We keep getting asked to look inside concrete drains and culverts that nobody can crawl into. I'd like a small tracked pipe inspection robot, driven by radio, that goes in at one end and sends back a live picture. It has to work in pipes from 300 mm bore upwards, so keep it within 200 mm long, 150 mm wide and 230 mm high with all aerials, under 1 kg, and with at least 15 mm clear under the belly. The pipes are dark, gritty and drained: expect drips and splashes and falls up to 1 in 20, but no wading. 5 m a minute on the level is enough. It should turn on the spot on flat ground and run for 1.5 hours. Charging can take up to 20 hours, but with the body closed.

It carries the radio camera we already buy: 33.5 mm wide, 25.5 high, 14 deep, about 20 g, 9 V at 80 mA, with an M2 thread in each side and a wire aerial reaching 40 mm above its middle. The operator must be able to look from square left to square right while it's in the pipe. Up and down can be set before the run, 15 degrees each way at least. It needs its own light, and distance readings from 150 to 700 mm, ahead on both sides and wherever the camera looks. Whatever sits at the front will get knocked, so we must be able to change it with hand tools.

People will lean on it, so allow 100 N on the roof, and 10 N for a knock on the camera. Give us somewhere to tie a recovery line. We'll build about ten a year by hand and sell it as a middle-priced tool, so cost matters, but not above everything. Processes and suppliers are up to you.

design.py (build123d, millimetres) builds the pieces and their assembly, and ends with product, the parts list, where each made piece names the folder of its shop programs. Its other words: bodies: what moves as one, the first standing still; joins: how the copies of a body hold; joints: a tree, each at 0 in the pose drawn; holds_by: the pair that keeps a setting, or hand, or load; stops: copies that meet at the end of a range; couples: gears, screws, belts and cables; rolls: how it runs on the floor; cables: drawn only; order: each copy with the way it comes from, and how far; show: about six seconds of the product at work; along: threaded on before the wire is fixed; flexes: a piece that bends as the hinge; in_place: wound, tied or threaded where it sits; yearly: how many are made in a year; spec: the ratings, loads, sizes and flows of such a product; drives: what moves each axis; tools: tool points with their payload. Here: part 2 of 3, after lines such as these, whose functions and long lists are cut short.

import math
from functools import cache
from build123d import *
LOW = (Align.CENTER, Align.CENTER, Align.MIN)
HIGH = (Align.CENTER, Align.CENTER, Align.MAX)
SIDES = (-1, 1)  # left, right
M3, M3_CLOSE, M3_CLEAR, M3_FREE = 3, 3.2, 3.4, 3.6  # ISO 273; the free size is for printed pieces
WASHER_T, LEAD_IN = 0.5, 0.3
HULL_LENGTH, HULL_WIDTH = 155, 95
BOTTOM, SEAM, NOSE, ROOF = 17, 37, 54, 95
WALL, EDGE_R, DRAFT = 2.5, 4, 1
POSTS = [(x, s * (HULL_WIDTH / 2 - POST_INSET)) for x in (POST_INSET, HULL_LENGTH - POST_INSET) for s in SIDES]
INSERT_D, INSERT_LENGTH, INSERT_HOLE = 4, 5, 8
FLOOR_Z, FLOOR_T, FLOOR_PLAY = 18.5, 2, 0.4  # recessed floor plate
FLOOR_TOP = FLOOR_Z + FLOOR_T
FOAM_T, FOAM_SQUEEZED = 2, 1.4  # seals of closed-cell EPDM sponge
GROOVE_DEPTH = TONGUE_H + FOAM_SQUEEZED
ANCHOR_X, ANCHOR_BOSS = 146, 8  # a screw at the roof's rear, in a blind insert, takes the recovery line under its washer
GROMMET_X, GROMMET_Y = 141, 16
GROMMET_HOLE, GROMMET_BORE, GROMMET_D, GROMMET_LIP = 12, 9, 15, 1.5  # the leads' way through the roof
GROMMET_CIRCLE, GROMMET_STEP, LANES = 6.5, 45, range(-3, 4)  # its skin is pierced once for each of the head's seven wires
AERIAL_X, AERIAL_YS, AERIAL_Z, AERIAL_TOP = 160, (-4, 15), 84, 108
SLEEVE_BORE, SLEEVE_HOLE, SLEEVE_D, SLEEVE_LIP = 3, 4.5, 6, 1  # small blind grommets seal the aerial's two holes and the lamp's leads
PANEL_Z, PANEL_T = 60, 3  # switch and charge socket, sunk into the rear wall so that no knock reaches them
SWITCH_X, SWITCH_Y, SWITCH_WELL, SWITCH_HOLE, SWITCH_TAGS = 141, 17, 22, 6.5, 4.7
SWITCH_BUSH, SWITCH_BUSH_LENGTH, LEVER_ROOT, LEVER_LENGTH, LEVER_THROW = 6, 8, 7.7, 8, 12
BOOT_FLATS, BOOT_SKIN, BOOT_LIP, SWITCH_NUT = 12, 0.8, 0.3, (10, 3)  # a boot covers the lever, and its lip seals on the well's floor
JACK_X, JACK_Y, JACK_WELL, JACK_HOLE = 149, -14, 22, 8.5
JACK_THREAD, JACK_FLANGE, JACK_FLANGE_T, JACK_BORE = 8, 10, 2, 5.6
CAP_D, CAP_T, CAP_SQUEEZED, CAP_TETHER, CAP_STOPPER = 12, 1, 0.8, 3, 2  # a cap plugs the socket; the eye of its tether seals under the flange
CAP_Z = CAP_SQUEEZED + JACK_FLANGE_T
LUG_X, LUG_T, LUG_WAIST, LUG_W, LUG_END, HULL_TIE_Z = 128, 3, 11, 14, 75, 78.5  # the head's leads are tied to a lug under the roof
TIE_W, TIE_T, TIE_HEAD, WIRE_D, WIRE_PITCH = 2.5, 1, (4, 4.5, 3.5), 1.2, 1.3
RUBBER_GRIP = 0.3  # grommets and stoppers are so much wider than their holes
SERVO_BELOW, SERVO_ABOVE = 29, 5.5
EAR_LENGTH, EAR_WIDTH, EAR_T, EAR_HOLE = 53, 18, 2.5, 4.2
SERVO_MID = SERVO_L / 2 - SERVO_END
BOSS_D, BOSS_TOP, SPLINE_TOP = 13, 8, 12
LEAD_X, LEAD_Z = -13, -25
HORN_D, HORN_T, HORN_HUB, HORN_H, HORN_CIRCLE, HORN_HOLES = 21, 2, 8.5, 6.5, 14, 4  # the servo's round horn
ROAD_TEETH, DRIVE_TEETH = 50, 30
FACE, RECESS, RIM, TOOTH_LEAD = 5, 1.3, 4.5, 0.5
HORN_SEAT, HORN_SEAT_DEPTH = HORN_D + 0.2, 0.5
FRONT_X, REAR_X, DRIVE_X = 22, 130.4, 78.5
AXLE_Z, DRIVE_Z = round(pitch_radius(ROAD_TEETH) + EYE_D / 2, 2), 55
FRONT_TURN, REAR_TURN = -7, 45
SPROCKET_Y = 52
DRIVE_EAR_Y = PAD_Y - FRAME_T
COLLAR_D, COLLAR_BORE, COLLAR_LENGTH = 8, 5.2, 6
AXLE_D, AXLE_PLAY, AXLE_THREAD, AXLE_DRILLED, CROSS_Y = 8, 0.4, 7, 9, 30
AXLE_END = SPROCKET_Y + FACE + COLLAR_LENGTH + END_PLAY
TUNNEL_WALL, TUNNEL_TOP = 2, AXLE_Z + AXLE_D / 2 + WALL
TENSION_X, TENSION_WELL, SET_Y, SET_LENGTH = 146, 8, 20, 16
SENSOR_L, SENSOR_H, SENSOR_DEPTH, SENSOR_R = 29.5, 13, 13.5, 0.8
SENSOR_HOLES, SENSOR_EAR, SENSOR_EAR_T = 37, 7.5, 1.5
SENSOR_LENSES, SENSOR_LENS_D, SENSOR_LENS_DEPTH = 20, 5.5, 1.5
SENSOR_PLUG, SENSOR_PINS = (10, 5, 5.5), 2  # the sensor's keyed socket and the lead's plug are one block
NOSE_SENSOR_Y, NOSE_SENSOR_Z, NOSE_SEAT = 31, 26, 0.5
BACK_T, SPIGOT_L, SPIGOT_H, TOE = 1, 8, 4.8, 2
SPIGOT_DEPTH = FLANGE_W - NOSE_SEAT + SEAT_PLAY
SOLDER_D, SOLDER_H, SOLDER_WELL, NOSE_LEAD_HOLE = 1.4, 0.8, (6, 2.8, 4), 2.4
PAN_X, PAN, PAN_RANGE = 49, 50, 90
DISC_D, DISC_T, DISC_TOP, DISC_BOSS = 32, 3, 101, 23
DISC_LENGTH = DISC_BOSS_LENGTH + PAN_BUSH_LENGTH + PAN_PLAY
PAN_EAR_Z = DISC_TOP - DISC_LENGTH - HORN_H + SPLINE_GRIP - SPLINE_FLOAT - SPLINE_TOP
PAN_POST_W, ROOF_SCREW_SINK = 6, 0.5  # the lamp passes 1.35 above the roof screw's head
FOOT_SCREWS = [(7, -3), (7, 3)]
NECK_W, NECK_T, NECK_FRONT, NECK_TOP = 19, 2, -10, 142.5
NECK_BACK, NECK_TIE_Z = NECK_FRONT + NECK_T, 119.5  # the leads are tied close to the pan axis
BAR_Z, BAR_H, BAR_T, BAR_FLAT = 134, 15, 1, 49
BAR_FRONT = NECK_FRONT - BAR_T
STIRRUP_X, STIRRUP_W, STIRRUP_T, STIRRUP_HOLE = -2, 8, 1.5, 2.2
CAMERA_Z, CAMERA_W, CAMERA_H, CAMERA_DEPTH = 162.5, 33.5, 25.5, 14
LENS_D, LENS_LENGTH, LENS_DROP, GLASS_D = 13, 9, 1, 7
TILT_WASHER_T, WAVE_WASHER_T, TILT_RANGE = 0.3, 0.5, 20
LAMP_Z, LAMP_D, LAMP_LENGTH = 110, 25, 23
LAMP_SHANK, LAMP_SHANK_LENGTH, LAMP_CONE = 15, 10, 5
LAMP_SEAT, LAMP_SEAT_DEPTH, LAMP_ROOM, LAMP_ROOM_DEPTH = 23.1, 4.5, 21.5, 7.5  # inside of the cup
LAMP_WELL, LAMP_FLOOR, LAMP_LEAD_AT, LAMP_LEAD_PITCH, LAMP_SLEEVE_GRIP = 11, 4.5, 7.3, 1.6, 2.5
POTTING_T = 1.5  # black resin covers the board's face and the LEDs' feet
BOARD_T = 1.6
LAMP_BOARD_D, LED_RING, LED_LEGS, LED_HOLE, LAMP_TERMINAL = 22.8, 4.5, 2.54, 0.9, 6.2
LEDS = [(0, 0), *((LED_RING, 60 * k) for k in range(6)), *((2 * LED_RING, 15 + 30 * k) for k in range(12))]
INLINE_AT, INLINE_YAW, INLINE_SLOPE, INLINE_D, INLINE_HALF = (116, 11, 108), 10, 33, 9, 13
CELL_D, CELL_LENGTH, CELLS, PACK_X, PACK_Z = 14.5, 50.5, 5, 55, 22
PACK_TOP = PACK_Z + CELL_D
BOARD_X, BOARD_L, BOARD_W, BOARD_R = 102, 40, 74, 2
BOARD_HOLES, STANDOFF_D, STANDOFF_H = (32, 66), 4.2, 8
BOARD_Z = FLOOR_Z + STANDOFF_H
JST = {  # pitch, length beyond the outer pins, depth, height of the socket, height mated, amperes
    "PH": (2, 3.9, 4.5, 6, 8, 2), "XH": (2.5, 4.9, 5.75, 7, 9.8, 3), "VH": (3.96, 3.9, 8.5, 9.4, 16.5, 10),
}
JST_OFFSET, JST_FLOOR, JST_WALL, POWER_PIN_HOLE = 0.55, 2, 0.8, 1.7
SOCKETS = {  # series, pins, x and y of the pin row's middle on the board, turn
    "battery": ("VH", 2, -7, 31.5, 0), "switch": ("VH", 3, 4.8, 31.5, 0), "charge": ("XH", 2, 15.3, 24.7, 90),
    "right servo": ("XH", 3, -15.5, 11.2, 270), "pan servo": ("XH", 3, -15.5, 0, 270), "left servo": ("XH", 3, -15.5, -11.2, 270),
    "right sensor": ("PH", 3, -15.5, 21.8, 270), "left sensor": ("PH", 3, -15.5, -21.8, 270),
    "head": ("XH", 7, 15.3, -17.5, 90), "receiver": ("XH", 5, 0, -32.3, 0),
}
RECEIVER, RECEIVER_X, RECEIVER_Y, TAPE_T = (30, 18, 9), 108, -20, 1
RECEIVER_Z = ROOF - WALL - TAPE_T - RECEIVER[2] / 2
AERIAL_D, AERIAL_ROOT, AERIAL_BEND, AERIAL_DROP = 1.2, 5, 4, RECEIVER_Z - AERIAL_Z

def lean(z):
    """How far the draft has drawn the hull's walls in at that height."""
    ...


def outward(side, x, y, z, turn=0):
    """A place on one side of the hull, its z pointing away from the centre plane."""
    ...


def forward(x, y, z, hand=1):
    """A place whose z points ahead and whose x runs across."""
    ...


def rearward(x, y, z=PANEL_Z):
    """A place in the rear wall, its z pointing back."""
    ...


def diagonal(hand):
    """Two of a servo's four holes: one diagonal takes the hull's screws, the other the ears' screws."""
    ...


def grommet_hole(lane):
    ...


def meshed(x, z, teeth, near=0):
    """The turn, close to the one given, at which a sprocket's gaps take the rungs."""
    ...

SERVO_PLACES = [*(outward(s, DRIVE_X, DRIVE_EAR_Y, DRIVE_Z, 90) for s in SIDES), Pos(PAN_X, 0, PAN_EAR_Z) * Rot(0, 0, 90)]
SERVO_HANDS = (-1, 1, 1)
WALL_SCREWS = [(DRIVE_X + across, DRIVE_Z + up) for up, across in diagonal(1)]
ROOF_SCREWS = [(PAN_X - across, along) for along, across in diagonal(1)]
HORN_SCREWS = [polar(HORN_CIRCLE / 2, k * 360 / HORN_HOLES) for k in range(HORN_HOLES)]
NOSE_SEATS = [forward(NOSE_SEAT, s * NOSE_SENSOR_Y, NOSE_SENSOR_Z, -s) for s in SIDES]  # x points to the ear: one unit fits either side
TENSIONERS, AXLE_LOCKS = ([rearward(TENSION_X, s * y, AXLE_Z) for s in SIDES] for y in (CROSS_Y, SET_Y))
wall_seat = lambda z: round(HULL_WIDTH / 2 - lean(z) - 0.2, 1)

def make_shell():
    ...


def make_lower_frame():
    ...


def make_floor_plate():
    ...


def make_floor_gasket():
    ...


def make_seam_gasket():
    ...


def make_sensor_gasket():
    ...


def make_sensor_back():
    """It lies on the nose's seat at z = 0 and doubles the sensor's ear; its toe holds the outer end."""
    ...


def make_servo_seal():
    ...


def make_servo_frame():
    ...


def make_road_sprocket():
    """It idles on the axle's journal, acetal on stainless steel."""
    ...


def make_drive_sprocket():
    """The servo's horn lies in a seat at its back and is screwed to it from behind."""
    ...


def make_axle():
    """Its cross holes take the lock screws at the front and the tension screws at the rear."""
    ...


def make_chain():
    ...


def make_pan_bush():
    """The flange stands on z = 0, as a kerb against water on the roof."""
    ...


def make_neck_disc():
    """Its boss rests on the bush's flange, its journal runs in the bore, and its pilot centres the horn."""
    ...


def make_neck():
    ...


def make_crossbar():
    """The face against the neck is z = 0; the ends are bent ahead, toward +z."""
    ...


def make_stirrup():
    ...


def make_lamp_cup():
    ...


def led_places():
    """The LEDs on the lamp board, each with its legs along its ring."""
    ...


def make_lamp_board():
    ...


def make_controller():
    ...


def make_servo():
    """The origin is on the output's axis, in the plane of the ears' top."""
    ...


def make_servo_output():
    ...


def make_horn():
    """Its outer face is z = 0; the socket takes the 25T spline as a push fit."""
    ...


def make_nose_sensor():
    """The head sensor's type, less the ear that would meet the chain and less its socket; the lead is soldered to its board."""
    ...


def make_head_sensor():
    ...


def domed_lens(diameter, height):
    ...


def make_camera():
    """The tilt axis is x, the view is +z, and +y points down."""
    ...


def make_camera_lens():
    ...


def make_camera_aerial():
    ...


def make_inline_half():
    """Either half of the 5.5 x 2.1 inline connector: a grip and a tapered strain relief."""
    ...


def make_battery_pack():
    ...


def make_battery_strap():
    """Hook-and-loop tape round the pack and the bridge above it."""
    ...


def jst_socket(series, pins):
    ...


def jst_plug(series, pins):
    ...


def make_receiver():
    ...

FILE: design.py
def make_receiver_aerial():
    """An insulated wire that leaves the rear wall, loops above the roof and is tucked into a second hole."""
    (out, back), z, end = AERIAL_YS, AERIAL_Z, RECEIVER_X + RECEIVER[0] / 2
    spring = AERIAL_TOP - (back - out) / 2
    with BuildPart() as aerial:
        with BuildLine() as wire:
            lead = FilletPolyline((end - AERIAL_ROOT, RECEIVER_Y, z), (end + AERIAL_ROOT, RECEIVER_Y, z), (GROMMET_X, out, z), (AERIAL_X, out, z), (AERIAL_X, out, spring), radius=AERIAL_BEND)
            ThreePointArc((AERIAL_X, out, spring), (AERIAL_X, (out + back) / 2, AERIAL_TOP), (AERIAL_X, back, spring))
            FilletPolyline((AERIAL_X, back, spring), (AERIAL_X, back, z), (HULL_LENGTH - 3 * WALL, back, z), radius=AERIAL_BEND)
        with BuildSketch(Plane(lead @ 0, z_dir=lead % 0)):
            Circle(AERIAL_D / 2)
        sweep(path=wire.wire())
    return aerial.part


def make_receiver_tape():
    with BuildPart() as tape:
        Box(RECEIVER[0] - 4, RECEIVER[1] - 2, TAPE_T, align=HIGH)
    return tape.part


def make_switch():
    """Miniature changeover toggle switch; its shoulder is z = 0."""
    with BuildPart() as switch:
        Box(13, 8, 10, align=HIGH)
        Cylinder(SWITCH_BUSH / 2, SWITCH_BUSH_LENGTH, align=LOW)
        with Locations((0, 0, -10)):
            with GridLocations(SWITCH_TAGS, 0, 3, 1):
                Box(0.8, 2, 4, align=HIGH)
    return switch.part


def toggle(skin):
    """The switch's lever, thrown to one side and grown by skin."""
    with BuildPart() as lever:
        with Locations(Rot(0, LEVER_THROW, 0)):
            Cone(1.1 + 2 * skin, 1.5 + skin, LEVER_LENGTH + skin, align=LOW)
        fillet(lever.edges().sort_by(Axis.Z)[-1], 1 + skin)
        split(bisect_by=Plane.XY.offset(SWITCH_BUSH_LENGTH - LEVER_ROOT))
    return lever.part


def make_switch_lever():
    return toggle(0)


def make_switch_boot():
    """It is moulded round the switch's nut, which seats at z = 0; the lip is drawn unsqueezed."""
    (flats, height), bush, root = SWITCH_NUT, SWITCH_BUSH_LENGTH - PANEL_T, (0, 0, LEVER_ROOT - PANEL_T)
    with BuildPart() as boot:
        with BuildSketch():
            RegularPolygon(BOOT_FLATS / 2, 6, major_radius=False)
        extrude(amount=height + BOOT_SKIN)
        Cylinder(SWITCH_BUSH / 2 + 1.5 * BOOT_SKIN, bush + BOOT_SKIN, align=LOW)
        with Locations(root):
            add(toggle(BOOT_SKIN))
            add(toggle(0), mode=Mode.SUBTRACT)
        with BuildSketch():
            RegularPolygon(BOOT_FLATS / 2, 6, major_radius=False)
        extrude(amount=-BOOT_LIP)
        with BuildSketch(Plane.XY.offset(-BOOT_LIP)):
            RegularPolygon(flats / 2, 6, major_radius=False)
        extrude(amount=BOOT_LIP + height, mode=Mode.SUBTRACT)
        Cylinder(SWITCH_BUSH / 2, bush, align=LOW, mode=Mode.SUBTRACT)
    return boot.part


def make_charge_socket():
    with BuildPart() as jack:
        Cylinder(JACK_FLANGE / 2, JACK_FLANGE_T, align=LOW)
        Cylinder(JACK_THREAD / 2, 8, align=HIGH)
        Cylinder(3.25, 13, align=HIGH)
        with Locations((0, 0, JACK_FLANGE_T)):
            Hole(JACK_BORE / 2, 9)
        with Locations((0, 0, -7)):
            Cylinder(1, 8, align=LOW)
    return jack.part


def make_cap_tether():
    """An eye on z = 0, and a strap that is bent double to reach the cap."""
    with BuildPart() as tether:
        with BuildSketch(Plane.XZ):
            with Locations((0, (CAP_Z + CAP_T) / 2)):
                SlotCenterToCenter(CAP_D + CAP_T, CAP_Z + CAP_T)
                SlotCenterToCenter(CAP_D + CAP_T, CAP_Z - CAP_T, mode=Mode.SUBTRACT)
            split(bisect_by=Plane.YZ)
        extrude(amount=CAP_TETHER / 2, both=True)
        Cylinder(CAP_D / 2, CAP_Z + CAP_T, align=LOW, mode=Mode.SUBTRACT)
        add(ring(JACK_THREAD, CAP_D, CAP_T))
    return tether.part


def make_socket_cap():
    """A lid on z = 0, with a tab to pull it by and a hollow stopper."""
    with BuildPart() as cap:
        Cylinder(CAP_D / 2, CAP_T, align=LOW)
        with Locations((-CAP_D / 2, 0)):
            Cylinder(CAP_TETHER, CAP_T, align=LOW)
        add(ring(JACK_BORE - 2 * CAP_T + RUBBER_GRIP, JACK_BORE + RUBBER_GRIP, CAP_STOPPER, HIGH))
    return cap.part


def blind_grommet(bore, hole, outside, wall, lip, wires):
    """Its skin, on the +z side, is pierced once for each wire and closes round it."""
    with BuildPart() as part:
        with BuildSketch(Plane.XZ) as section:
            with Locations((bore / 2, 0)):
                Rectangle((outside - bore) / 2, wall + 2 * lip, align=(Align.MIN, Align.CENTER))
            fillet(section.vertices(), (outside - bore) / 3 / 2)
            with Locations(((hole + RUBBER_GRIP) / 2, 0)):
                Rectangle(outside, wall, align=(Align.MIN, Align.CENTER), mode=Mode.SUBTRACT)
        revolve(axis=Axis.Z)
        with BuildSketch(Plane.XY.offset(wall / 2)):
            Circle(hole / 2)
            with Locations(*wires):
                Circle(WIRE_D / 2, mode=Mode.SUBTRACT)
        extrude(amount=lip)
    return part.part


def make_roof_grommet():
    return blind_grommet(GROMMET_BORE, GROMMET_HOLE, GROMMET_D, WALL, GROMMET_LIP, [grommet_hole(lane) for lane in LANES])


def make_aerial_grommet():
    return blind_grommet(SLEEVE_BORE, SLEEVE_HOLE, SLEEVE_D, WALL, SLEEVE_LIP, [(0, 0)])


def make_lamp_sleeve():
    return blind_grommet(SLEEVE_BORE, SLEEVE_HOLE, SLEEVE_D, LAMP_SLEEVE_GRIP, SLEEVE_LIP, [(0, s * LAMP_LEAD_PITCH / 2) for s in SIDES])


def cable_tie(thickness, width, wires):
    """Round a strip that lies ahead of x = 0, and round a row of wires that lies behind it."""
    row = wires * WIRE_PITCH / 2
    with BuildPart() as tie:
        with BuildSketch():
            with BuildSketch(mode=Mode.PRIVATE) as held:
                Polygon((-thickness, -width / 2), (0, -width / 2), (WIRE_D, -row), (WIRE_D, row), (0, width / 2), (-thickness, width / 2), align=None)
            offset(held.sketch, amount=TIE_T)
            add(held.sketch, mode=Mode.SUBTRACT)
        extrude(amount=TIE_W / 2, both=True)
        with Locations((WIRE_D + TIE_T / 2, row - TIE_HEAD[1] / 2)):
            Box(*TIE_HEAD, align=(Align.MIN, Align.MIN, Align.CENTER))
    return tie.part


def make_led():
    with BuildPart() as led:
        Cylinder(1.9, 1, align=LOW)
        Cylinder(1.5, 5.16, align=LOW)
        fillet(led.edges().sort_by(Axis.Z)[-1], 1.45)
        with GridLocations(LED_LEGS, 0, 2, 1):
            Box(0.5, 0.5, 4, align=HIGH)
    return led.part


def make_lamp_potting():
    """Poured over the board, up to the wall of the cup."""
    with BuildPart() as potting:
        Cylinder(LAMP_SEAT / 2, POTTING_T, align=LOW)
        with Locations(*led_places()):
            add(make_led(), mode=Mode.SUBTRACT)
    return potting.part


def make_stud():
    with BuildPart() as stud:
        Cylinder(M3 / 2, 8, align=LOW)
        chamfer(stud.edges().sort_by(Axis.Z)[-1], 0.12 * M3)
    return stud.part


def pan_screw(d, length):
    """ISO 7045, with its cross recess."""
    head, height = {2: (4, 1.6), 3: (5.6, 2.4)}[d]
    with BuildPart() as screw:
        Cylinder(head / 2, height, align=LOW)
        fillet(screw.edges().sort_by(Axis.Z)[-1], 0.55 * height)
        Cylinder(d / 2, length, align=HIGH)
        chamfer(screw.edges().sort_by(Axis.Z)[0], 0.12 * d)
        with BuildSketch(Plane.XY.offset(height)):
            Rectangle(d, d / 4)
            Rectangle(d / 4, d)
        extrude(amount=-height / 2, mode=Mode.SUBTRACT)
    return screw.part


def socket_screw(length, button=False):
    """M3: ISO 4762, or ISO 7380 with a button head."""
    head, height, edge, key = (5.7, 1.65, 1.4, 2) if button else (5.5, 3, 0.3, 2.5)
    with BuildPart() as screw:
        Cylinder(head / 2, height, align=LOW)
        fillet(screw.edges().sort_by(Axis.Z)[-1], edge)
        Cylinder(M3 / 2, length, align=HIGH)
        chamfer(screw.edges().sort_by(Axis.Z)[0], 0.12 * M3)
        with BuildSketch(Plane.XY.offset(height)):
            RegularPolygon(key / 2, 6, major_radius=False)
        extrude(amount=-0.55 * height, mode=Mode.SUBTRACT)
    return screw.part


def set_screw(length):
    """M3, ISO 4026, with a flat point; its top is z = 0."""
    with BuildPart() as screw:
        Cylinder(M3 / 2, length, align=HIGH)
        chamfer(screw.edges().sort_by(Axis.Z)[0], 0.12 * M3)
        with BuildSketch():
            RegularPolygon(1.5 / 2, 6, major_radius=False)
        extrude(amount=-2, mode=Mode.SUBTRACT)
    return screw.part


def nut(d, flats, height, collar=0):
    with BuildPart() as part:
        with BuildSketch():
            RegularPolygon(flats / 2, 6, major_radius=False)
        extrude(amount=height)
        if collar:
            Cylinder(0.47 * flats, height + collar, align=LOW)
        Hole(d / 2)
    return part.part


def ring(bore, outside, height, align=LOW):
    with BuildPart() as part:
        Cylinder(outside / 2, height, align=align)
        Hole(bore / 2)
    return part.part


# ---------------------------------------------------------------- places

HEAD = Pos(PAN_X, 0, 0) * Rot(0, 0, PAN)
CAMERA = HEAD * forward(STIRRUP_X, 0, CAMERA_Z)
LAMP = HEAD * forward(NECK_FRONT, 0, LAMP_Z)
LAMP_BOARD = LAMP * Pos(0, 0, LAMP_LENGTH - LAMP_SEAT_DEPTH)
HEAD_SENSOR = HEAD * forward(BAR_FRONT, 0, BAR_Z)
NOSE_SENSORS = [place * Pos(0, 0, BACK_T) for place in NOSE_SEATS]
ANCHOR = Pos(ANCHOR_X, 0, ROOF)
AXLES = [(s, x, turn) for s in SIDES for x, turn in ((FRONT_X, FRONT_TURN), (REAR_X, REAR_TURN))]
INLINE = Pos(INLINE_AT) * Rot(0, 0, INLINE_YAW) * Rot(0, 90 + INLINE_SLOPE, 0)
SWITCH, JACK = rearward(SWITCH_X - PANEL_T, SWITCH_Y), rearward(JACK_X + CAP_SQUEEZED, JACK_Y)
BOARD_SCREWS = [(BOARD_X + a * BOARD_HOLES[0] / 2, b * BOARD_HOLES[1] / 2) for a in SIDES for b in SIDES]
FLIP = Rot(180, 0, 0)
CONNECTORS = list(dict.fromkeys(socket[:2] for socket in SOCKETS.values()))


def socket_place(name):
    _, _, x, y, turn = SOCKETS[name]
    return Pos(BOARD_X + x, y, BOARD_Z + BOARD_T) * Rot(0, 0, turn)


def socket_places(*kind):
    return [socket_place(name) for name, socket in SOCKETS.items() if socket[:2] == kind]


if __name__ == "__main__":
    servo, output, frame = make_servo(), make_servo_output(), make_servo_frame()
    road, drive, chain = make_road_sprocket(), make_drive_sprocket(), make_chain()
    axle, collar, horn, servo_seal = make_axle(), ring(COLLAR_BORE, COLLAR_D, COLLAR_LENGTH), make_horn(), make_servo_seal()
    nose_sensor, sensor_back, sensor_gasket, aerial_grommet = make_nose_sensor(), make_sensor_back(), make_sensor_gasket(), make_aerial_grommet()
    sensor_lens, led, inline = domed_lens(SENSOR_LENS_D, SENSOR_LENS_DEPTH), make_led(), make_inline_half()
    screw, short_screw, long_screw, small_screw = pan_screw(3, 8), pan_screw(3, 6), pan_screw(3, 14), pan_screw(2, 6)
    axle_screw, tension_screw, axle_lock = socket_screw(6), socket_screw(20), set_screw(SET_LENGTH)
    hull_screw, roof_screw, frame_screw = (socket_screw(length, button=True) for length in (25, 20, 8))
    washer, tilt_washer, lock_nut = ring(M3_CLOSE, 7, WASHER_T), ring(2.2, 5, TILT_WASHER_T), nut(3, 5.5, 2.4, 1.6)
    insert, standoff = ring(M3, INSERT_D, INSERT_LENGTH, HIGH), ring(M3, STANDOFF_D, STANDOFF_H)
    sockets, plugs = {kind: jst_socket(*kind) for kind in CONNECTORS}, {kind: jst_plug(*kind) for kind in CONNECTORS}
    seated = Pos(0, 0, JST_FLOOR)
    drive_turn = meshed(DRIVE_X, DRIVE_Z, DRIVE_TEETH, FRONT_TURN)
    wheels = [outward(s, x, SPROCKET_Y, AXLE_Z, meshed(x, AXLE_Z, ROAD_TEETH, turn)) for s, x, turn in AXLES]
    horns = [*(outward(s, DRIVE_X, SPROCKET_Y + HORN_SEAT_DEPTH, DRIVE_Z, drive_turn) for s in SIDES), HEAD * Pos(0, 0, DISC_TOP - DISC_LENGTH)]
    lenses = [place * Pos(s * SENSOR_LENSES / 2, 0, SENSOR_DEPTH - SENSOR_LENS_DEPTH) for place in (*NOSE_SENSORS, HEAD_SENSOR) for s in SIDES]
    ears = [place * Pos(s * SENSOR_HOLES / 2, 0, SENSOR_EAR_T) for s, place in (*((1, place) for place in NOSE_SENSORS), *((s, HEAD_SENSOR) for s in SIDES))]
    servo_ears = [place * Pos(x, y, -EAR_T) * FLIP for place, hand in zip(SERVO_PLACES, SERVO_HANDS) for x, y in diagonal(-hand)]
    pivots = [CAMERA * Rot(0, s * 90, 0) * Pos(0, 0, CAMERA_W / 2) for s in SIDES]

    assembly = Compound(children=[
        make_shell(),  # Shell-1
        make_lower_frame(),  # Lower frame-1
        Pos(0, 0, FLOOR_Z) * make_floor_plate(),  # Floor plate-1
        Pos(0, 0, FLOOR_TOP) * make_floor_gasket(),  # Floor gasket-1
        Pos(0, 0, SEAM - GROOVE_DEPTH) * make_seam_gasket(),  # Seam gasket-1
        *[Pos(x, y, SEAM) * FLIP * insert for x, y in POSTS],  # Insert
        *[place * Pos(SENSOR_HOLES / 2, 0) * insert for place in NOSE_SEATS],  # Insert
        *[place * insert for place in (*AXLE_LOCKS, ANCHOR)],  # Insert
        *[Pos(x, y, FLOOR_Z) * FLIP * hull_screw for x, y in POSTS],  # Hull screw
        *[place * Pos(SERVO_MID, 0) * frame for place in SERVO_PLACES],  # Servo frame
        *[place * servo for place in SERVO_PLACES[:2]],  # Drive servo
        *[outward(s, DRIVE_X, DRIVE_EAR_Y, DRIVE_Z, drive_turn) * output for s in SIDES],  # Drive servo output
        *[place * Pos(0, 0, SERVO_ABOVE) * servo_seal for place in SERVO_PLACES[:2]],  # Servo seal
        SERVO_PLACES[2] * servo,  # Pan servo-1
        HEAD * Pos(0, 0, PAN_EAR_Z) * output,  # Pan servo output-1
        *[place * ring(M3_CLOSE, 6, WASHER_T) for place in servo_ears],  # Ear washer
        *[place * Pos(0, 0, WASHER_T) * screw for place in servo_ears],  # Ear screw, locking patch
        *[outward(s, x, wall_seat(z), z) * frame_screw for s in SIDES for x, z in WALL_SCREWS],  # Frame screw, thread lock
        *[Pos(x, y, ROOF - ROOF_SCREW_SINK) * roof_screw for x, y in ROOF_SCREWS],  # Roof screw, thread lock
        *[place * horn for place in horns],  # Servo horn
        *[place * Pos(x, y, -HORN_T) * FLIP * small_screw for place in horns for x, y in HORN_SCREWS],  # Horn screw
        *[outward(s, DRIVE_X, SPROCKET_Y, DRIVE_Z, drive_turn) * drive for s in SIDES],  # Drive sprocket
        *[outward(s, DRIVE_X, SPROCKET_Y + FACE, DRIVE_Z) * long_screw for s in SIDES],  # Sprocket screw
        *[outward(1, x, 0, AXLE_Z, turn) * axle for x, turn in ((FRONT_X, 90), (REAR_X, 0))],  # Axle
        *[Pos(FRONT_X, s * CROSS_Y, TUNNEL_TOP) * screw for s in SIDES],  # Lock screw, locking patch
        *[place * road for place in wheels],  # Road sprocket
        *[outward(s, x, SPROCKET_Y + FACE, AXLE_Z) * collar for s, x, _ in AXLES],  # Collar
        *[outward(s, x, AXLE_END, AXLE_Z) * washer for s, x, _ in AXLES],  # Washer
        *[outward(s, x, AXLE_END + WASHER_T, AXLE_Z) * axle_screw for s, x, _ in AXLES],  # Axle screw, thread lock
        *[Pos(0, s * (SPROCKET_Y + FACE / 2), 0) * chain for s in SIDES],  # Chain
        *[place * Pos(0, 0, -FOAM_SQUEEZED) * sensor_gasket for place in NOSE_SEATS],  # Sensor gasket
        *[place * sensor_back for place in NOSE_SEATS],  # Sensor back
        *[place * nose_sensor for place in NOSE_SENSORS],  # Nose sensor
        HEAD_SENSOR * make_head_sensor(),  # Head sensor-1
        *[place * sensor_lens for place in lenses[:4]],  # Nose sensor lens
        *[place * sensor_lens for place in lenses[4:]],  # Sensor lens
        *[place * washer for place in ears],  # Washer
        *[place * Pos(0, 0, WASHER_T) * screw for place in ears[:2]],  # Sensor screw
        *[place * Pos(0, 0, WASHER_T) * pan_screw(3, 10) for place in ears[2:]],  # Crossbar screw
        *[HEAD_SENSOR * Pos(s * SENSOR_HOLES / 2, 0, -BAR_T - NECK_T) * FLIP * lock_nut for s in SIDES],  # Sensor nut
        *[place * washer for place in (*TENSIONERS, ANCHOR)],  # Washer
        *[place * Pos(0, 0, WASHER_T) * tension_screw for place in TENSIONERS],  # Tension screw, locking patch
        *[rearward(REAR_X + AXLE_D / 2 + SET_LENGTH, s * SET_Y, AXLE_Z) * axle_lock for s in SIDES],  # Set screw, locking patch
        ANCHOR * Pos(0, 0, WASHER_T) * short_screw,  # Anchor screw-1
        Pos(PAN_X, 0, ROOF) * make_pan_bush(),  # Pan bush-1
        HEAD * Pos(0, 0, DISC_TOP) * make_neck_disc(),  # Neck disc-1
        HEAD * make_neck(),  # Neck-1
        *[HEAD * Pos(x, y, DISC_TOP + NECK_T) * small_screw for x, y in FOOT_SCREWS],  # Foot screw
        HEAD * forward(NECK_FRONT, 0, BAR_Z) * make_crossbar(),  # Crossbar-1
        HEAD * Pos(STIRRUP_X, 0, NECK_TOP) * make_stirrup(),  # Stirrup-1
        HEAD * Pos(STIRRUP_X, 0, NECK_TOP - NECK_T) * make_stud(),  # Stirrup stud-1
        HEAD * Pos(STIRRUP_X, 0, NECK_TOP + STIRRUP_T) * lock_nut,  # Stirrup nut-1
        CAMERA * make_camera(),  # Camera-1
        CAMERA * Pos(0, LENS_DROP, CAMERA_DEPTH / 2 + 1.5) * make_camera_lens(),  # Camera lens barrel-1
        CAMERA * Pos(0, LENS_DROP, CAMERA_DEPTH / 2 + LENS_LENGTH - 2) * domed_lens(GLASS_D, 1.5),  # Camera lens-1
        CAMERA * make_camera_aerial(),  # Camera aerial-1
        *[place * tilt_washer for place in pivots],  # Friction washer
        *[place * Pos(0, 0, TILT_WASHER_T + STIRRUP_T) * ring(2.2, 5, WAVE_WASHER_T) for place in pivots],  # Wave washer
        *[place * Pos(0, 0, TILT_WASHER_T + STIRRUP_T + WAVE_WASHER_T) * small_screw for place in pivots],  # Tilt screw, locking patch
        LAMP * make_lamp_cup(),  # Lamp cup-1
        LAMP * Pos((LAMP_SLEEVE_GRIP - LAMP_SHANK) / 2, 0, LAMP_LEAD_AT) * Rot(0, -90, 0) * make_lamp_sleeve(),  # Lamp lead sleeve-1
        LAMP * Pos(0, 0, -NECK_T) * FLIP * short_screw,  # Lamp screw, thread lock-1
        LAMP_BOARD * make_lamp_board(),  # Lamp board-1
        *[LAMP_BOARD * Pos(0, 0, BOARD_T) * place * led for place in led_places()],  # Lamp LED
        LAMP_BOARD * Pos(0, 0, BOARD_T) * make_lamp_potting(),  # Lamp potting-1
        INLINE * FLIP * inline,  # Camera plug-1
        INLINE * inline,  # Camera socket-1
        Pos(GROMMET_X, GROMMET_Y, ROOF - WALL / 2) * make_roof_grommet(),  # Grommet-1
        HEAD * Pos(NECK_BACK, 0, NECK_TIE_Z) * cable_tie(NECK_T, NECK_W, 5),  # Neck tie-1
        Pos(LUG_X + LUG_T, GROMMET_Y, HULL_TIE_Z) * cable_tie(LUG_T, LUG_WAIST, len(LANES)),  # Hull tie-1
        Pos(PACK_X, 0, PACK_Z + CELL_D / 2) * make_battery_pack(),  # Battery pack-1
        make_battery_strap(),  # Battery strap-1
        *[Pos(x, y, FLOOR_Z) * standoff for x, y in BOARD_SCREWS],  # Standoff
        Pos(BOARD_X, 0, BOARD_Z) * make_controller(),  # Controller-1
        *[Pos(x, y, BOARD_Z + BOARD_T) * short_screw for x, y in BOARD_SCREWS],  # Board screw
        *[place * sockets["VH", 2] for place in socket_places("VH", 2)],  # Socket VH2
        *[place * seated * plugs["VH", 2] for place in socket_places("VH", 2)],  # Plug VH2
        *[place * sockets["VH", 3] for place in socket_places("VH", 3)],  # Socket VH3
        *[place * seated * plugs["VH", 3] for place in socket_places("VH", 3)],  # Plug VH3
        *[place * sockets["XH", 2] for place in socket_places("XH", 2)],  # Socket XH2
        *[place * seated * plugs["XH", 2] for place in socket_places("XH", 2)],  # Plug XH2
        *[place * sockets["XH", 3] for place in socket_places("XH", 3)],  # Socket XH3
        *[place * seated * plugs["XH", 3] for place in socket_places("XH", 3)],  # Plug XH3
        *[place * sockets["XH", 5] for place in socket_places("XH", 5)],  # Socket XH5
        *[place * seated * plugs["XH", 5] for place in socket_places("XH", 5)],  # Plug XH5
        *[place * sockets["XH", 7] for place in socket_places("XH", 7)],  # Socket XH7
        *[place * seated * plugs["XH", 7] for place in socket_places("XH", 7)],  # Plug XH7
        *[place * sockets["PH", 3] for place in socket_places("PH", 3)],  # Socket PH3
        *[place * seated * plugs["PH", 3] for place in socket_places("PH", 3)],  # Plug PH3
        Pos(RECEIVER_X, RECEIVER_Y, RECEIVER_Z) * make_receiver(),  # Receiver-1
        make_receiver_aerial(),  # Receiver aerial-1
        *[rearward(HULL_LENGTH - lean(AERIAL_Z) - WALL / 2, y, AERIAL_Z) * aerial_grommet for y in AERIAL_YS],  # Aerial grommet
        Pos(RECEIVER_X, RECEIVER_Y, ROOF - WALL) * make_receiver_tape(),  # Receiver tape-1
        SWITCH * make_switch(),  # Main switch-1
        SWITCH * Pos(0, 0, LEVER_ROOT) * make_switch_lever(),  # Switch lever-1
        SWITCH * Pos(0, 0, PANEL_T) * nut(SWITCH_BUSH, *SWITCH_NUT),  # Switch nut-1
        SWITCH * Pos(0, 0, PANEL_T) * make_switch_boot(),  # Switch boot-1
        JACK * make_charge_socket(),  # Charge socket-1
        JACK * Pos(0, 0, -CAP_SQUEEZED) * make_cap_tether(),  # Cap tether-1
        JACK * Pos(0, 0, JACK_FLANGE_T) * make_socket_cap(),  # Socket cap-1
        JACK * Pos(0, 0, -CAP_SQUEEZED - PANEL_T) * FLIP * nut(JACK_THREAD, 13, 4),  # Socket nut-1
    ])


# ---------------------------------------------------------------- product

GREY, YELLOW, WHITE, BLACK = "#cfd2d2 paint", "#ecc522 plastic", "#f2f0ea plastic", "#26262a plastic"
DRIVE_SERVO = "standard hobby servo for continuous rotation, 6 V 0.8 A, gears 280:1, 0.36 N m, 67 rpm"
PAN_SERVO = "standard hobby servo with potentiometer, 6 V 0.8 A, gears 280:1, 0.35 N m, 180 degrees"
RANGE_SENSOR = "infrared range sensor GP2D12, 100 to 800 mm, 5 V 30 mA"
TRIMMED_SENSOR = f"{RANGE_SENSOR}; one ear and the socket are trimmed off before it is bonded to its back"
SWITCH_BOOT = "sealing boot for a toggle switch, silicone, with its M6 x 0.75 nut moulded in"
SOCKET_CAP = "tethered sealing cap for a 5.5 mm DC socket with an M8 thread"
RADIO_CAMERA = "miniature radio camera with video transmitter, 9 V 80 mA"
RADIO_RECEIVER = "radio control receiver with wire aerial, 3 channels, 5 V 30 mA"
MAIN_SWITCH = "toggle switch, one pole, changeover, 6 A"
CABLE_TIE = "cable tie 2.5 x 100"
INLINE_PAIR = "inline DC connector 5.5 x 2.1, plug and socket"
OUTPUT_THREAD = [{"male": False, "d": 3, "pitch": 0.5, "from": [0, 0, SPLINE_TOP], "to": [0, 0, SPLINE_TOP - 7]}]


def copies(piece, *numbers):
    return [f"{piece}-{n}" for n in numbers]


def every(piece, count):
    return copies(piece, *range(1, count + 1))


def spot(place, *point):
    return [round(v, 2) for v in (place * Pos(*point)).position]


def way(place, *direction):
    return [round(v, 4) for v in (place * Pos(*direction)).position - place.position]


def put(names, direction=None, travel=30):
    return {"put": names, **({"from": direction, "travel": travel} if direction else {})}


def at(point, direction=None, body="hull"):
    """A point of a cable; without a direction the cable runs smoothly through it."""
    return body, list(point), direction


def on_head(point, direction=None):
    return at(spot(HEAD, *point), direction and way(HEAD, *direction), "head")


def route(points, shift=(0, 0, 0), side=1, on=at):
    """One core's points along a lead's centre line."""
    return [on((x + shift[0], side * y + shift[1], z + shift[2])) for x, y, z in points]


def cable(d, finish, *points):
    runs = [(Vector(b[1]) - Vector(a[1])).normalized() for a, b in zip(points, points[1:])]
    ways = [Vector(given) if given else (runs[k - 1] + runs[k]).normalized() for k, (_, _, given) in enumerate(points)]
    return {"d": d, "finish": finish, "through": [[body, point, [round(v, 3) for v in w]] for (body, point, _), w in zip(points, ways)]}


def plug(name, pin=0):
    """Where a wire enters the top of a plug on the controller; pin counts from the middle of the row."""
    pitch, _, _, _, mated, _ = JST[SOCKETS[name][0]]
    return at(spot(socket_place(name), pin * pitch, -JST_OFFSET, mated), DOWN)


def neck_tie(lane, direction):
    return [on_head((NECK_BACK + WIRE_D / 2, lane * WIRE_PITCH, NECK_TIE_Z + s * direction[2] * TIE_W / 2), direction) for s in SIDES]


def into_hull(lane):
    """From the top of the roof's grommet, past the hull's tie and round a service loop to the head's plug."""
    x, y = grommet_hole(lane)
    straight = [*((GROMMET_X + x, GROMMET_Y + y, z) for z in (ROOF + GROMMET_LIP, ROOF - WALL - GROMMET_LIP)),
                *((LUG_X + LUG_T + WIRE_D / 2, GROMMET_Y + lane * WIRE_PITCH, z) for z in (HULL_TIE_Z + TIE_W / 2, LUG_END))]
    loop = route([(127, 14, 69.5), (113, 7, 68), (102, 1, 73), (105, -2, 85), (117, -4, 82), (119, -9, 64)], (0, lane * WIRE_PITCH, 0))
    return [*(at(point, DOWN) for point in straight), *loop, plug("head", lane)]


def ear_steps(n, place):
    return [*({"put": [washer], "path": [way(place, 0, 0, -3), way(place, 5 * s, 0, 0), way(place, 0, 0, -60)]} for s, washer in zip(SIDES, copies("Ear washer", 2 * n - 1, 2 * n))),
            put(copies("Ear screw, locking patch", 2 * n - 1, 2 * n), way(place, 0, 0, -1), 60)]


def servo_steps(n, place):
    out = way(place, 0, 0, 1)
    return [put([f"Drive servo-{n}", f"Drive servo output-{n}"]), put([f"Servo frame-{n}"], out), *ear_steps(n, place), put([f"Servo seal-{n}"], out)]


def horn_screws(n):
    return copies("Horn screw", *range((n - 1) * HORN_HOLES + 1, n * HORN_HOLES + 1))


def screw_with(screw, washer, direction):
    """The washer goes onto the screw first."""
    back = [-v for v in direction]
    return [{"group": screw, "steps": [put([screw]), put([washer], back)]}, put([f"@{screw}"], direction)]

def nose_sensor_steps(n, place):
    """The unit goes in beside its place and slides outward, which hooks its toe."""
    unit = [put([f"Sensor back-{n}"]), put([f"Nose sensor-{n}", *copies("Nose sensor lens", 2 * n - 1, 2 * n)], AHEAD)]
    return [put([f"Sensor gasket-{n}"], AHEAD), {"group": f"nose sensor {n}", "steps": unit}, {"put": [f"@nose sensor {n}"], "path": [way(place, TOE, 0, 0), way(place, 0, 0, 30)]}]


def wheel_steps(n, out):
    return [put([f"Road sprocket-{n}"], out), put([f"Collar-{n}"], out), *screw_with(f"Axle screw, thread lock-{n}", f"Washer-{n}", direction=out)]


def drive_steps(n, side):
    out, back = [0, side, 0], [0, -side, 0]
    return [{"group": f"sprocket {n}", "steps": [put([f"Drive sprocket-{n}"]), put([f"Servo horn-{n}"], back), put(horn_screws(n), back)]},
            put([f"@sprocket {n}"], out), put([f"Sprocket screw-{n}"], out)]


def made(folder, material, finish, **more):
    return {"folder": folder, "material": material, "finish": finish, **more}


def unit(name, finish, material, grams, **more):
    return {"bought": name, "finish": finish, "material": material, "grams": grams, **more}


UP, DOWN, AHEAD, BACK, LEFT, FACING = [0, 0, 1], [0, 0, -1], [-1, 0, 0], [1, 0, 0], [0, -1, 0], way(HEAD, -1, 0, 0)
TRACKS = ("left", "right")
WHEELS = ("left front", "left rear", "right front", "right rear")
CAMERA_PARTS = ["Camera-1", "Camera lens barrel-1", "Camera lens-1", "Camera aerial-1"]
PLUGGED = [f"{series}{pins}-{n + 1}" for series, pins in CONNECTORS for n in range(len(socket_places(series, pins)))]
RED_WIRE, BLACK_WIRE, WHITE_WIRE = "#d01c2c plastic", "black rubber", "#f2f0ea plastic"
SERVO_CORES = [(-1, BLACK_WIRE), (0, RED_WIRE), (1, "#e8902a plastic")]
LAMP_BACK = NECK_FRONT - LAMP_LENGTH + LAMP_SEAT_DEPTH
SENSOR_FOOT = BAR_Z - SENSOR_H / 2 - SENSOR_PLUG[1]

# The lamp's leads dip below their grommet before they rise, so that drips fall off.
LAMP_LOOPS = {1: [(-17, -16, 107.5), (-15, -23, 113), (-9, -17, 122), (-6, -6, 127)], 2: [(-18, -17, 109), (-16, -28, 114), (-8, -35, 126), (0, -30, 136), (2, -14, 135), (-4, 0, 129)]}
over_grommet = lambda lane: at((GROMMET_X + grommet_hole(lane)[0] - 3, GROMMET_Y + grommet_hole(lane)[1], ROOF + 6.5))

# Every lead to the controller is long enough to lower the floor plate by 50 mm. The head's wires are threaded through the grommet before they are crimped.
CABLES = [
    # Battery pack, main switch (run, common, charge) and charge socket to the controller
    *(cable(1.6, colour, at((73, 28.8 + s, PACK_TOP), UP), *route([(77, 28, 43), (90, 25, 43), (104, 23, 47), (109, 24, 60), (99, 31, 62)], (0, s, 0)), plug("battery", s / 2))
      for s, colour in zip(SIDES, (BLACK_WIRE, RED_WIRE))),
    *(cable(1.6, colour, at(spot(SWITCH, tag * SWITCH_TAGS, 0, -14), AHEAD), *route([(112, 19, 63), (99, 25, 70), (103, 34, 77), (113, 36, 69)], (0, 0, 1.8 * tag)), plug("switch", pin))
      for pin, tag, colour in ((-1, 0, RED_WIRE), (0, -1, RED_WIRE), (1, 1, WHITE_WIRE))),
    *(cable(1.3, colour, at(spot(JACK, 2 * s, 0, -13), AHEAD), *route([(128, -20, 66), (132, -27, 77), (142, -16, 79), (133, -2, 66), (122, 10, 49), (118, 20, 46)], (0, 0, s)), plug("charge", s / 2))
      for s, colour in zip(SIDES, (RED_WIRE, BLACK_WIRE))),
    # Servo leads of three cores: ground, supply, pulse
    *(cable(WIRE_D, colour, at(spot(place, LEAD_X, -k * WIRE_D, LEAD_Z), DOWN), at((81 - s * k * WIRE_D, s * 16, 37.6), [0.6, 0.8 * s, 0]),
            *route([(90, 19, 40), (99, 18, 43), (106, 16, 50), (102, 12, 58), (94, 11, 52), (89, 11, 45)], (0, k * WIRE_PITCH, 0), s),
            plug(f"{name} servo", k)) for s, name, place in zip(SIDES, TRACKS, SERVO_PLACES) for k, colour in SERVO_CORES),
    *(cable(WIRE_D, colour, at(spot(SERVO_PLACES[2], LEAD_X, k * WIRE_D, LEAD_Z), LEFT),
            *route([(55, -22, 52), (63, -16, 56), (65, -5, 58), (85, 0, 58), (101, -1, 60), (102, 0, 51), (90, 0, 46)], (0, 0, k * WIRE_PITCH)), plug("pan servo", k)) for k, colour in SERVO_CORES),
    # Nose sensors (three cores each, pin to pin: output, ground, supply) and receiver (five cores)
    *(cable(2, BLACK_WIRE, at(spot(place, 0, 0, -SOLDER_H), BACK), at(spot(place, 0, 0, -BACK_T - SPIGOT_DEPTH - TOE), BACK),
            at((14.3, s * NOSE_SENSOR_Y, 33), UP), at((23, s * NOSE_SENSOR_Y, 42), [1, 0, 0.1]),
            *route([(53, 37, 46), (64, 27, 49), (64, 12, 49), (73, 3, 49), (93, 4, 50), (106, 6, 59), (107, 18, 63), (98, 24, 55), (89, 22, 44)], side=s),
            plug(f"{name} sensor")) for s, name, place in zip(SIDES, TRACKS, NOSE_SENSORS)),
    cable(3, BLACK_WIRE, at((RECEIVER_X - 10, RECEIVER_Y, RECEIVER_Z - RECEIVER[2] / 2), DOWN), *route([(104, -24, 71), (129, -37, 75), (137, -39, 65), (132, -37, 53), (107, -33, 48)]), plug("receiver")),
    # Camera: 9 V and ground from the head's plug to the inline connector; then two cores with slack for pan and tilt
    *(cable(WIRE_D, colour, at(spot(INLINE, 0, 0.7 * s, INLINE_HALF), way(INLINE, 0, 0, 1)), at((132, 15 + s, 100.5)), over_grommet(lane), *into_hull(lane))
      for s, lane, colour in zip(SIDES, (2, 3), (BLACK_WIRE, WHITE_WIRE))),
    cable(2.6, BLACK_WIRE, at(spot(CAMERA, -9, 10, -CAMERA_DEPTH / 2), way(CAMERA, 0, 0.7, -0.7), "camera"), *route([(16, -6, 147), (24, 8, 137), (23, 7, 125), (20, -12, 119)], on=on_head),
          at(spot(INLINE, 0, 0, -INLINE_HALF), way(INLINE, 0, 0, 1))),
    # Lamp: the switched return and the supply
    *(cable(WIRE_D, colour, on_head((LAMP_BACK, 0, LAMP_Z + s * LAMP_TERMINAL), BACK), on_head((-21, 0, LAMP_Z + 3 * s)),
            *(on_head((NECK_FRONT - LAMP_LEAD_AT, -y, LAMP_Z + s * LAMP_LEAD_PITCH / 2), LEFT) for y in (LAMP_WELL / 2, LAMP_SHANK / 2 + SLEEVE_LIP)),
            *route(LAMP_LOOPS[tie], on=on_head), *neck_tie(tie, DOWN), *route([(52, 2, 110), (80, 19, 108), (114, 23, 106)], (0, s * WIRE_PITCH / 2, 0)), over_grommet(lane), *into_hull(lane))
      for s, tie, lane, colour in ((-1, 1, 1, RED_WIRE), (1, 2, 0, WHITE_WIRE))),
    # Head sensor, pin to pin: output, ground, supply
    *(cable(WIRE_D, colour, on_head((-15, k * SENSOR_PINS, SENSOR_FOOT), DOWN), on_head((-15 + k * WIRE_D, k * SENSOR_PINS - 4.5, SENSOR_FOOT - 4), LEFT),
            *route([(-14, -19, 122), (-6, -32, 114), (0, -20, 104), (-1, -9, 110)], (k * WIRE_D, 0, 0), on=on_head),
            *neck_tie(k - 1, UP), *route([(54, -3, 129), (82, 12, 120), (114, 19, 111)], (0, k * WIRE_PITCH, 0)), over_grommet(k - 2), *into_hull(k - 2))
      for k, colour in zip((-1, 0, 1), (WHITE_WIRE, BLACK_WIRE, RED_WIRE))),
]

product = {
    "name": "Tracked pipe inspection robot",
    "yearly": 10,
    "pieces": {
        "Shell": made("shell", "PA12", GREY),
        "Lower frame": made("lower_frame", "PA12", GREY),
        "Floor plate": made("floor_plate", "aluminium 5052-H32", "aluminium"),
        "Servo frame": made("servo_frame", "aluminium 6061-T6", "aluminium"),
        "Drive sprocket": made("drive_sprocket", "acetal (POM)", YELLOW),
        "Road sprocket": made("road_sprocket", "acetal (POM)", YELLOW),
        "Axle": made("axle", "stainless steel 303", "stainless steel"),
        "Floor gasket": made("floor_gasket", "foam", "black rubber"),
        "Seam gasket": made("seam_gasket", "foam", "black rubber"),
        "Sensor gasket": made("sensor_gasket", "foam", "black rubber"),
        "Sensor back": made("sensor_back", "PA12", "#37373a paint"),
        "Servo seal": made("servo_seal", "foam", "black rubber"),
        "Pan bush": made("pan_bush", "phosphor bronze", "bronze"),
        "Neck disc": made("neck_disc", "acetal (POM)", WHITE),
        "Neck": made("neck", "aluminium 5052-H32", "aluminium"),
        "Crossbar": made("crossbar", "aluminium 5052-H32", "aluminium"),
        "Stirrup": made("stirrup", "aluminium 5052-H32", "aluminium"),
        "Lamp cup": made("lamp_cup", "aluminium 6061-T6", "#18181a anodised"),
        "Lamp board": made("lamp_board", "FR4", "#18181a plastic"),
        "Controller": made("controller", "FR4", "#1d6b3a plastic"),
        "Chain": unit("ladder chain 1/4 inch, stainless wire 1.2 mm, pitch 6.35, 60 links", "stainless steel", "stainless steel 304", 18),
        "Collar": unit("nylon spacer for M5, 5.2 x 8 x 6", WHITE, "PA6", 0.2),
        # Servos with a ball bearing on the output, which carries the chain's pull; their leads are fitted with XH plugs.
        "Drive servo": unit(DRIVE_SERVO, BLACK, "ABS", 42),
        "Drive servo output": unit(DRIVE_SERVO, WHITE, "PA6", 2, threads=OUTPUT_THREAD),
        "Pan servo": unit(PAN_SERVO, BLACK, "ABS", 42),
        "Pan servo output": unit(PAN_SERVO, WHITE, "PA6", 2, threads=OUTPUT_THREAD),
        "Servo horn": unit("round horn 21 mm for a 25T spline, four holes on 14 mm", WHITE, "PA6-GF30", 1.1),
        "Nose sensor": unit(TRIMMED_SENSOR, "#37373a plastic", "ABS", 3.2),
        "Nose sensor lens": unit(TRIMMED_SENSOR, "#17101c plastic", "acrylic", 0.05),
        "Head sensor": unit(RANGE_SENSOR, "#4a4c52 plastic", "ABS", 3.5),
        "Sensor lens": unit(RANGE_SENSOR, "#17101c plastic", "acrylic", 0.05),
        # The camera's two threads are brass inserts in its ABS case
        "Camera": unit(RADIO_CAMERA, "#e4e0d8 paint", "ABS", 17, threads=[
            {"male": False, "d": 2, "pitch": 0.4, "from": [s * CAMERA_W / 2, 0, 0], "to": [s * (CAMERA_W / 2 - 5), 0, 0]} for s in SIDES]),
        "Camera lens barrel": unit(RADIO_CAMERA, BLACK, "ABS", 2.5),
        "Camera lens": unit(RADIO_CAMERA, "#2c1440 plastic", "glass", 0.2),
        "Camera aerial": unit(RADIO_CAMERA, "#77787a plastic", "copper", 0.2),
        "Camera plug": unit(INLINE_PAIR, BLACK, "PVC", 2),
        "Camera socket": unit(INLINE_PAIR, BLACK, "PVC", 2),
        "Lamp LED": {"bought": "LED 3", "finish": "#fbfaff plastic"},
        "Lamp potting": unit("black epoxy potting resin, mineral-filled, 1.2 W/m K, 120 C, 0.4 ml", "#18181a plastic", "epoxy", 0.5),
        "Battery pack": unit("NiMH battery pack, 5 AA cells, 6 V 2 Ah, with a 70 C thermostat", "#2f7d4a plastic", "steel", 140),
        "Neck tie": unit(CABLE_TIE, WHITE, "PA6", 0.2, flexible=True),
        "Hull tie": unit(CABLE_TIE, WHITE, "PA6", 0.2, flexible=True),
        "Battery strap": unit("hook-and-loop strap 12 mm", "black fabric", "fabric", 2),
        "Receiver": unit(RADIO_RECEIVER, BLACK, "ABS", 8),
        "Receiver aerial": unit(RADIO_RECEIVER, RED_WIRE, "copper", 0.15),
        **{name: unit("blind rubber grommet for a 4.5 mm hole", "black rubber", "rubber EPDM", 0.1) for name in ("Lamp lead sleeve", "Aerial grommet")},
        "Receiver tape": unit("double-sided foam tape 1 mm", "#f2f0ea plastic", "foam", 0.1),
        "Main switch": unit(MAIN_SWITCH, "#2a55a8 plastic", "PBT-GF30", 5, threads=[{"male": True, "d": SWITCH_BUSH, "pitch": 0.75, "from": [0, 0, 0], "to": [0, 0, SWITCH_BUSH_LENGTH]}]),
        "Switch lever": unit(MAIN_SWITCH, "chrome", "brass", 0.3),
        "Switch nut": unit(SWITCH_BOOT, "chrome", "brass", 1.4, threads=[{"male": False, "d": SWITCH_BUSH, "pitch": 0.75, "from": [0, 0, 0], "to": [0, 0, SWITCH_NUT[1]]}]),
        "Switch boot": unit(SWITCH_BOOT, "black rubber", "silicone", 0.5),
        "Charge socket": {"bought": "JACK 5.5x2.1"},
        "Socket cap": unit(SOCKET_CAP, "black rubber", "silicone", 0.2),
        "Cap tether": unit(SOCKET_CAP, "black rubber", "silicone", 0.1),
        "Insert": {"bought": "INSERT M3x5"},
        "Ear washer": unit("washer ISO 7092 M3, 6 mm across", "stainless steel", "stainless steel 304", 0.08),
        "Friction washer": {"bought": "NYLON M2"},
        "Grommet": unit("blind rubber grommet for a 12 mm hole", "white rubber", "rubber EPDM", 0.7),
        **{f"{half} {series}{pins}": unit(f"JST {series} connector, {pins} pins, {JST[series][-1]} A, keyed socket and plug", WHITE, "PA6", round(0.06 * JST[series][0] * pins, 2))
           for half in ("Socket", "Plug") for series, pins in CONNECTORS},
        **{name: {"bought": size, "finish": "stainless steel"} for name, size in {
            "Standoff": "STANDOFF M3x8", "Washer": "ISO7089 M3", "Wave washer": "DIN137 M2",
            "Hull screw": "ISO7380 M3x25", "Roof screw, thread lock": "ISO7380 M3x20", "Stirrup stud": "STUD M3x8", "Sprocket screw": "ISO7045 M3x14",
            "Axle screw, thread lock": "ISO4762 M3x6", "Tension screw, locking patch": "ISO4762 M3x20", "Set screw, locking patch": f"ISO4026 M3x{SET_LENGTH}", "Lock screw, locking patch": "ISO7045 M3x8",
            "Ear screw, locking patch": "ISO7045 M3x8", "Frame screw, thread lock": "ISO7380 M3x8", "Sensor screw": "ISO7045 M3x8", "Crossbar screw": "ISO7045 M3x10",
            "Horn screw": "ISO7045 M2x6", "Lamp screw, thread lock": "ISO7045 M3x6", "Board screw": "ISO7045 M3x6", "Foot screw": "ISO7045 M2x6", "Tilt screw, locking patch": "ISO7045 M2x6",
            "Sensor nut": "ISO10511 M3", "Stirrup nut": "ISO10511 M3", "Anchor screw": "ISO7045 M3x6", "Socket nut": "ISO4035 M8x1"}.items()},
    },
    "bodies": {
        "hull": ["Shell-1"],
        **{f"{name} drive sprocket": [f"Drive servo output-{n}", f"Servo horn-{n}", *horn_screws(n), f"Drive sprocket-{n}", f"Sprocket screw-{n}"] for n, name in enumerate(TRACKS, 1)},
        **{f"{name} sprocket": [f"Road sprocket-{n}"] for n, name in enumerate(WHEELS, 1)},
        "head": ["Pan servo output-1", "Servo horn-3", *horn_screws(3), "Neck disc-1", "Neck-1", *every("Foot screw", 2), "Crossbar-1", "Head sensor-1", *every("Sensor lens", 2),
                 *copies("Washer", 7, 8), *every("Crossbar screw", 2), *every("Sensor nut", 2), "Neck tie-1", "Stirrup-1", "Stirrup stud-1", "Stirrup nut-1",
                 "Lamp cup-1", "Lamp lead sleeve-1", "Lamp screw, thread lock-1", "Lamp board-1", *every("Lamp LED", len(LEDS)), "Lamp potting-1"],
        "camera": [*CAMERA_PARTS, *every("Friction washer", 2), *every("Wave washer", 2), *every("Tilt screw, locking patch", 2)],
        "cap": ["Socket cap-1"],
    },
    "joins": [
        # The knurled inserts are melted in, not pressed cold
        *([insert, "Shell-1", "press"] for insert in copies("Insert", 1, 2, 3, 4, 9)),
        *([insert, "Lower frame-1", "press"] for insert in copies("Insert", 5, 6, 7, 8)),
        ["Pan bush-1", "Shell-1", "glue"],  # epoxy, which also seals the seat
        *([f"Nose sensor-{n}", f"Sensor back-{n}", "glue"] for n in (1, 2)),  # epoxy, which also pots the lead; the two are changed as one
        *([standoff, "Floor plate-1", "press"] for standoff in every("Standoff", 4)),
        *([f"Socket {name}", "Controller-1", "solder"] for name in PLUGGED),
        *([led, "Lamp board-1", "solder"] for led in every("Lamp LED", len(LEDS))),
        ["Lamp board-1", "Lamp cup-1", "glue"],  # bedded all round in the potting epoxy, which bears 120 C and leads the heat into the cup
        *(["Lamp potting-1", held, "glue"] for held in ("Lamp board-1", "Lamp cup-1")),
        ["Stirrup stud-1", "Neck-1", "press"],
        ["Receiver tape-1", "Shell-1", "glue"], ["Receiver-1", "Receiver tape-1", "glue"], ["Receiver aerial-1", "Receiver-1", "solder"],
        ["Neck tie-1", "Neck-1", "tie"], ["Hull tie-1", "Shell-1", "tie"],
        *(["Battery strap-1", held, "tie"] for held in ("Lower frame-1", "Battery pack-1")),
    ],
    "joints": [
        *({"name": f"{name} drive", "type": "hinge", "on": "hull", "moves": f"{name} drive sprocket", "at": [DRIVE_X, s * SPROCKET_Y, DRIVE_Z], "axis": LEFT} for s, name in zip(SIDES, TRACKS)),
        *({"name": name, "type": "hinge", "on": "hull", "moves": f"{name} sprocket", "at": [x, s * SPROCKET_Y, AXLE_Z], "axis": LEFT} for (s, x, _), name in zip(AXLES, WHEELS)),
        {"name": "pan", "type": "hinge", "on": "hull", "moves": "head", "at": [PAN_X, 0, ROOF], "axis": UP, "range": [-PAN_RANGE - PAN, PAN_RANGE - PAN]},
        {"name": "camera tilt", "type": "hinge", "on": "head", "moves": "camera", "at": spot(CAMERA, 0, 0, 0), "axis": way(CAMERA, 1, 0, 0),
         "range": [-TILT_RANGE, TILT_RANGE], "holds_by": ["Friction washer-1", "Stirrup-1"]},
        # For charging, the cap is pulled out by its tab and bends up on its tether.
        {"name": "charge cap", "type": "hinge", "on": "hull", "moves": "cap", "at": spot(JACK, CAP_D / 2, 0, JACK_FLANGE_T + CAP_T), "axis": way(JACK, 0, 1, 0),
         "range": [0, 100], "flexes": "Cap tether-1", "holds_by": ["Socket cap-1", "Charge socket-1"]},
    ],
    "stops": [{"joint": "camera tilt", "at": s * TILT_RANGE, "between": ["Camera-1", "Stirrup stud-1"]} for s in SIDES],
    "couples": [{"follows": name, "drive": f"{TRACKS[k // 2]} drive", "between": [f"Road sprocket-{k + 1}", f"Drive sprocket-{k // 2 + 1}"], "belt": f"Chain-{k // 2 + 1}", "ratio": DRIVE_TEETH / ROAD_TEETH} for k, name in enumerate(WHEELS)],
    "rolls": {"along": [-1, 0, 0], "wheels": [[name, f"Road sprocket-{n}"] for n, name in enumerate(WHEELS, 1)], "driven_by": "left rear"},
    "drives": [
        *({"joint": f"{name} drive", "by": [f"Drive servo-{n}", f"Drive servo output-{n}"], "rated": 0.12, "peak": 0.36, "speed": 400, "brake": False} for n, name in enumerate(TRACKS, 1)),
        {"joint": "pan", "by": ["Pan servo-1", "Pan servo output-1"], "rated": 0.12, "peak": 0.35, "speed": 300, "brake": False},
    ],
    "tools": [{"on": "Camera-1", "at": spot(CAMERA, 0, 0, 0), "payload_kg": 0.02}],
    # 6 V rail: NiMH pack, 2 Ah, through the 3 A fuse to the main switch's common, on 10 A plugs. The switch is the stop: it cuts all three servos.
    #   Left, right and pan servo: 0.8 A each at stall, drivers inside, each on its own flat lead and 3 A plug. No brakes; the pan servo has a potentiometer.
    #   Lamp: 0.3 A, red and white wire from the head's plug, switched by a MOSFET on the controller.
    # 5 V rail: low-dropout regulator on the controller, 0.14 A: microcontroller, receiver, and three range sensors on analogue inputs.
    #   The pack's voltage is on a fourth. The firmware is no part of this design; it has to stop the drives on reset, below 5.2 V and 0.3 s after the last command.
    # 9 V rail: step-up converter on the controller, 80 mA, through a resettable fuse, a filter, the head's plug and the inline connector to the camera.
    # Charging: a 12 V adapter gives 0.2 A at most, for 16 h, through a resettable fuse, resistors and a blocking diode on the controller, and only with the switch at "off".
    "cables": CABLES,
    "order": [
        *({"group": f"{name} servo", "steps": servo_steps(n, SERVO_PLACES[n - 1])} for n, name in enumerate(TRACKS, 1)),
        {"group": "lamp board", "steps": [put(["Lamp board-1"]), put(every("Lamp LED", len(LEDS)), FACING)]},
        {"group": "lamp", "steps": [put(["Lamp cup-1"]), put(["Lamp lead sleeve-1"], way(HEAD, *LEFT)), put(["@lamp board"], FACING), {"put": ["Lamp potting-1"], "in_place": "poured"}]},
        {"group": "neck", "steps": [
            put(["Neck-1"]), put(["Stirrup stud-1"], DOWN, 12), put(["@lamp"], FACING), put(["Lamp screw, thread lock-1"], way(HEAD, *BACK)), put(["Crossbar-1"], FACING),
            put(["Head sensor-1", *every("Sensor lens", 2)], UP), put(copies("Washer", 7, 8), FACING), put(every("Crossbar screw", 2), FACING),
            put(every("Sensor nut", 2), way(HEAD, *BACK)), {"put": ["Neck tie-1"], "in_place": "tied"}]},
        # The head goes on while the shell is open, so that its leads can be threaded and tied.
        {"group": "upper hull", "steps": [
            put(["Shell-1"]), put(every("Insert", 4), DOWN), put(["Insert-9"], UP), *screw_with("Anchor screw-1", "Washer-11", direction=UP),
            put(["Grommet-1"], UP), put(every("Aerial grommet", 2), BACK), put(["Pan bush-1"], UP),
            {"group": "charge socket", "steps": [put(["Charge socket-1"]), put(["Cap tether-1"], AHEAD)]}, put(["@charge socket"], BACK), put(["Socket nut-1"], AHEAD, 12), put(["Socket cap-1"], BACK),
            {"put": ["Main switch-1", "Switch lever-1"], "path": [[-20, 0, 0], [0, 0, -45]]}, put(["Switch nut-1", "Switch boot-1"], BACK),
            put(["Receiver tape-1"], DOWN, 60), put(["Receiver-1"], DOWN, 60), {"put": ["Receiver aerial-1"], "in_place": "threaded"},
            put(["Servo frame-3"], DOWN, 70), put(every("Roof screw, thread lock", 2), UP),
            put(["Neck disc-1"], UP), {"put": ["Servo horn-3"], "path": [[0, 0, -2], [28, 0, 0], [0, 0, -60]]}, put(horn_screws(3), DOWN, 60),
            put(["Pan servo-1", "Pan servo output-1"], DOWN, 70), *ear_steps(3, SERVO_PLACES[2]),  # the spline centres the servo before its ears are screwed tight
            {"put": ["@left servo"], "path": [[0, 11, 0], [0, 0, -60]]}, put(copies("Frame screw, thread lock", 1, 2), LEFT),
            {"put": ["@right servo"], "path": [[0, -11, 0], [0, 0, -60]]}, put(copies("Frame screw, thread lock", 3, 4), [0, 1, 0]),
            put(["@neck"], UP), put(every("Foot screw", 2), UP),
            put(["Stirrup-1"], UP), put(["Stirrup nut-1"], UP), put(CAMERA_PARTS, FACING), put(every("Friction washer", 2), UP),
            *(put([f"{piece}-{n}"], way(CAMERA, side, 0, 0)) for n, side in enumerate(SIDES, 1) for piece in ("Wave washer", "Tilt screw, locking patch")),
            put(["Camera plug-1", "Camera socket-1"], UP), {"put": ["Hull tie-1"], "in_place": "tied"}]},
        {"group": "controller", "steps": [put(["Controller-1"]), *(put([f"Socket {name}", f"Plug {name}"], UP) for name in PLUGGED)]},
        {"group": "floor", "steps": [put(["Floor plate-1"]), put(every("Standoff", 4), DOWN), put(["@controller"], UP), put(every("Board screw", 4), UP)]},
        put(["Lower frame-1"]), put(copies("Insert", 5, 6), AHEAD), put(copies("Insert", 7, 8), BACK),
        *(step for n, place in enumerate(NOSE_SEATS, 1) for step in nose_sensor_steps(n, place)),
        put(copies("Washer", 5, 6), AHEAD), put(every("Sensor screw", 2), AHEAD),
        put(every("Axle", 2), LEFT, 2 * AXLE_END), put(every("Lock screw, locking patch", 2), UP),
        *(step for n in (1, 2) for step in screw_with(f"Tension screw, locking patch-{n}", f"Washer-{n + 8}", direction=BACK)), put(every("Set screw, locking patch", 2), BACK),
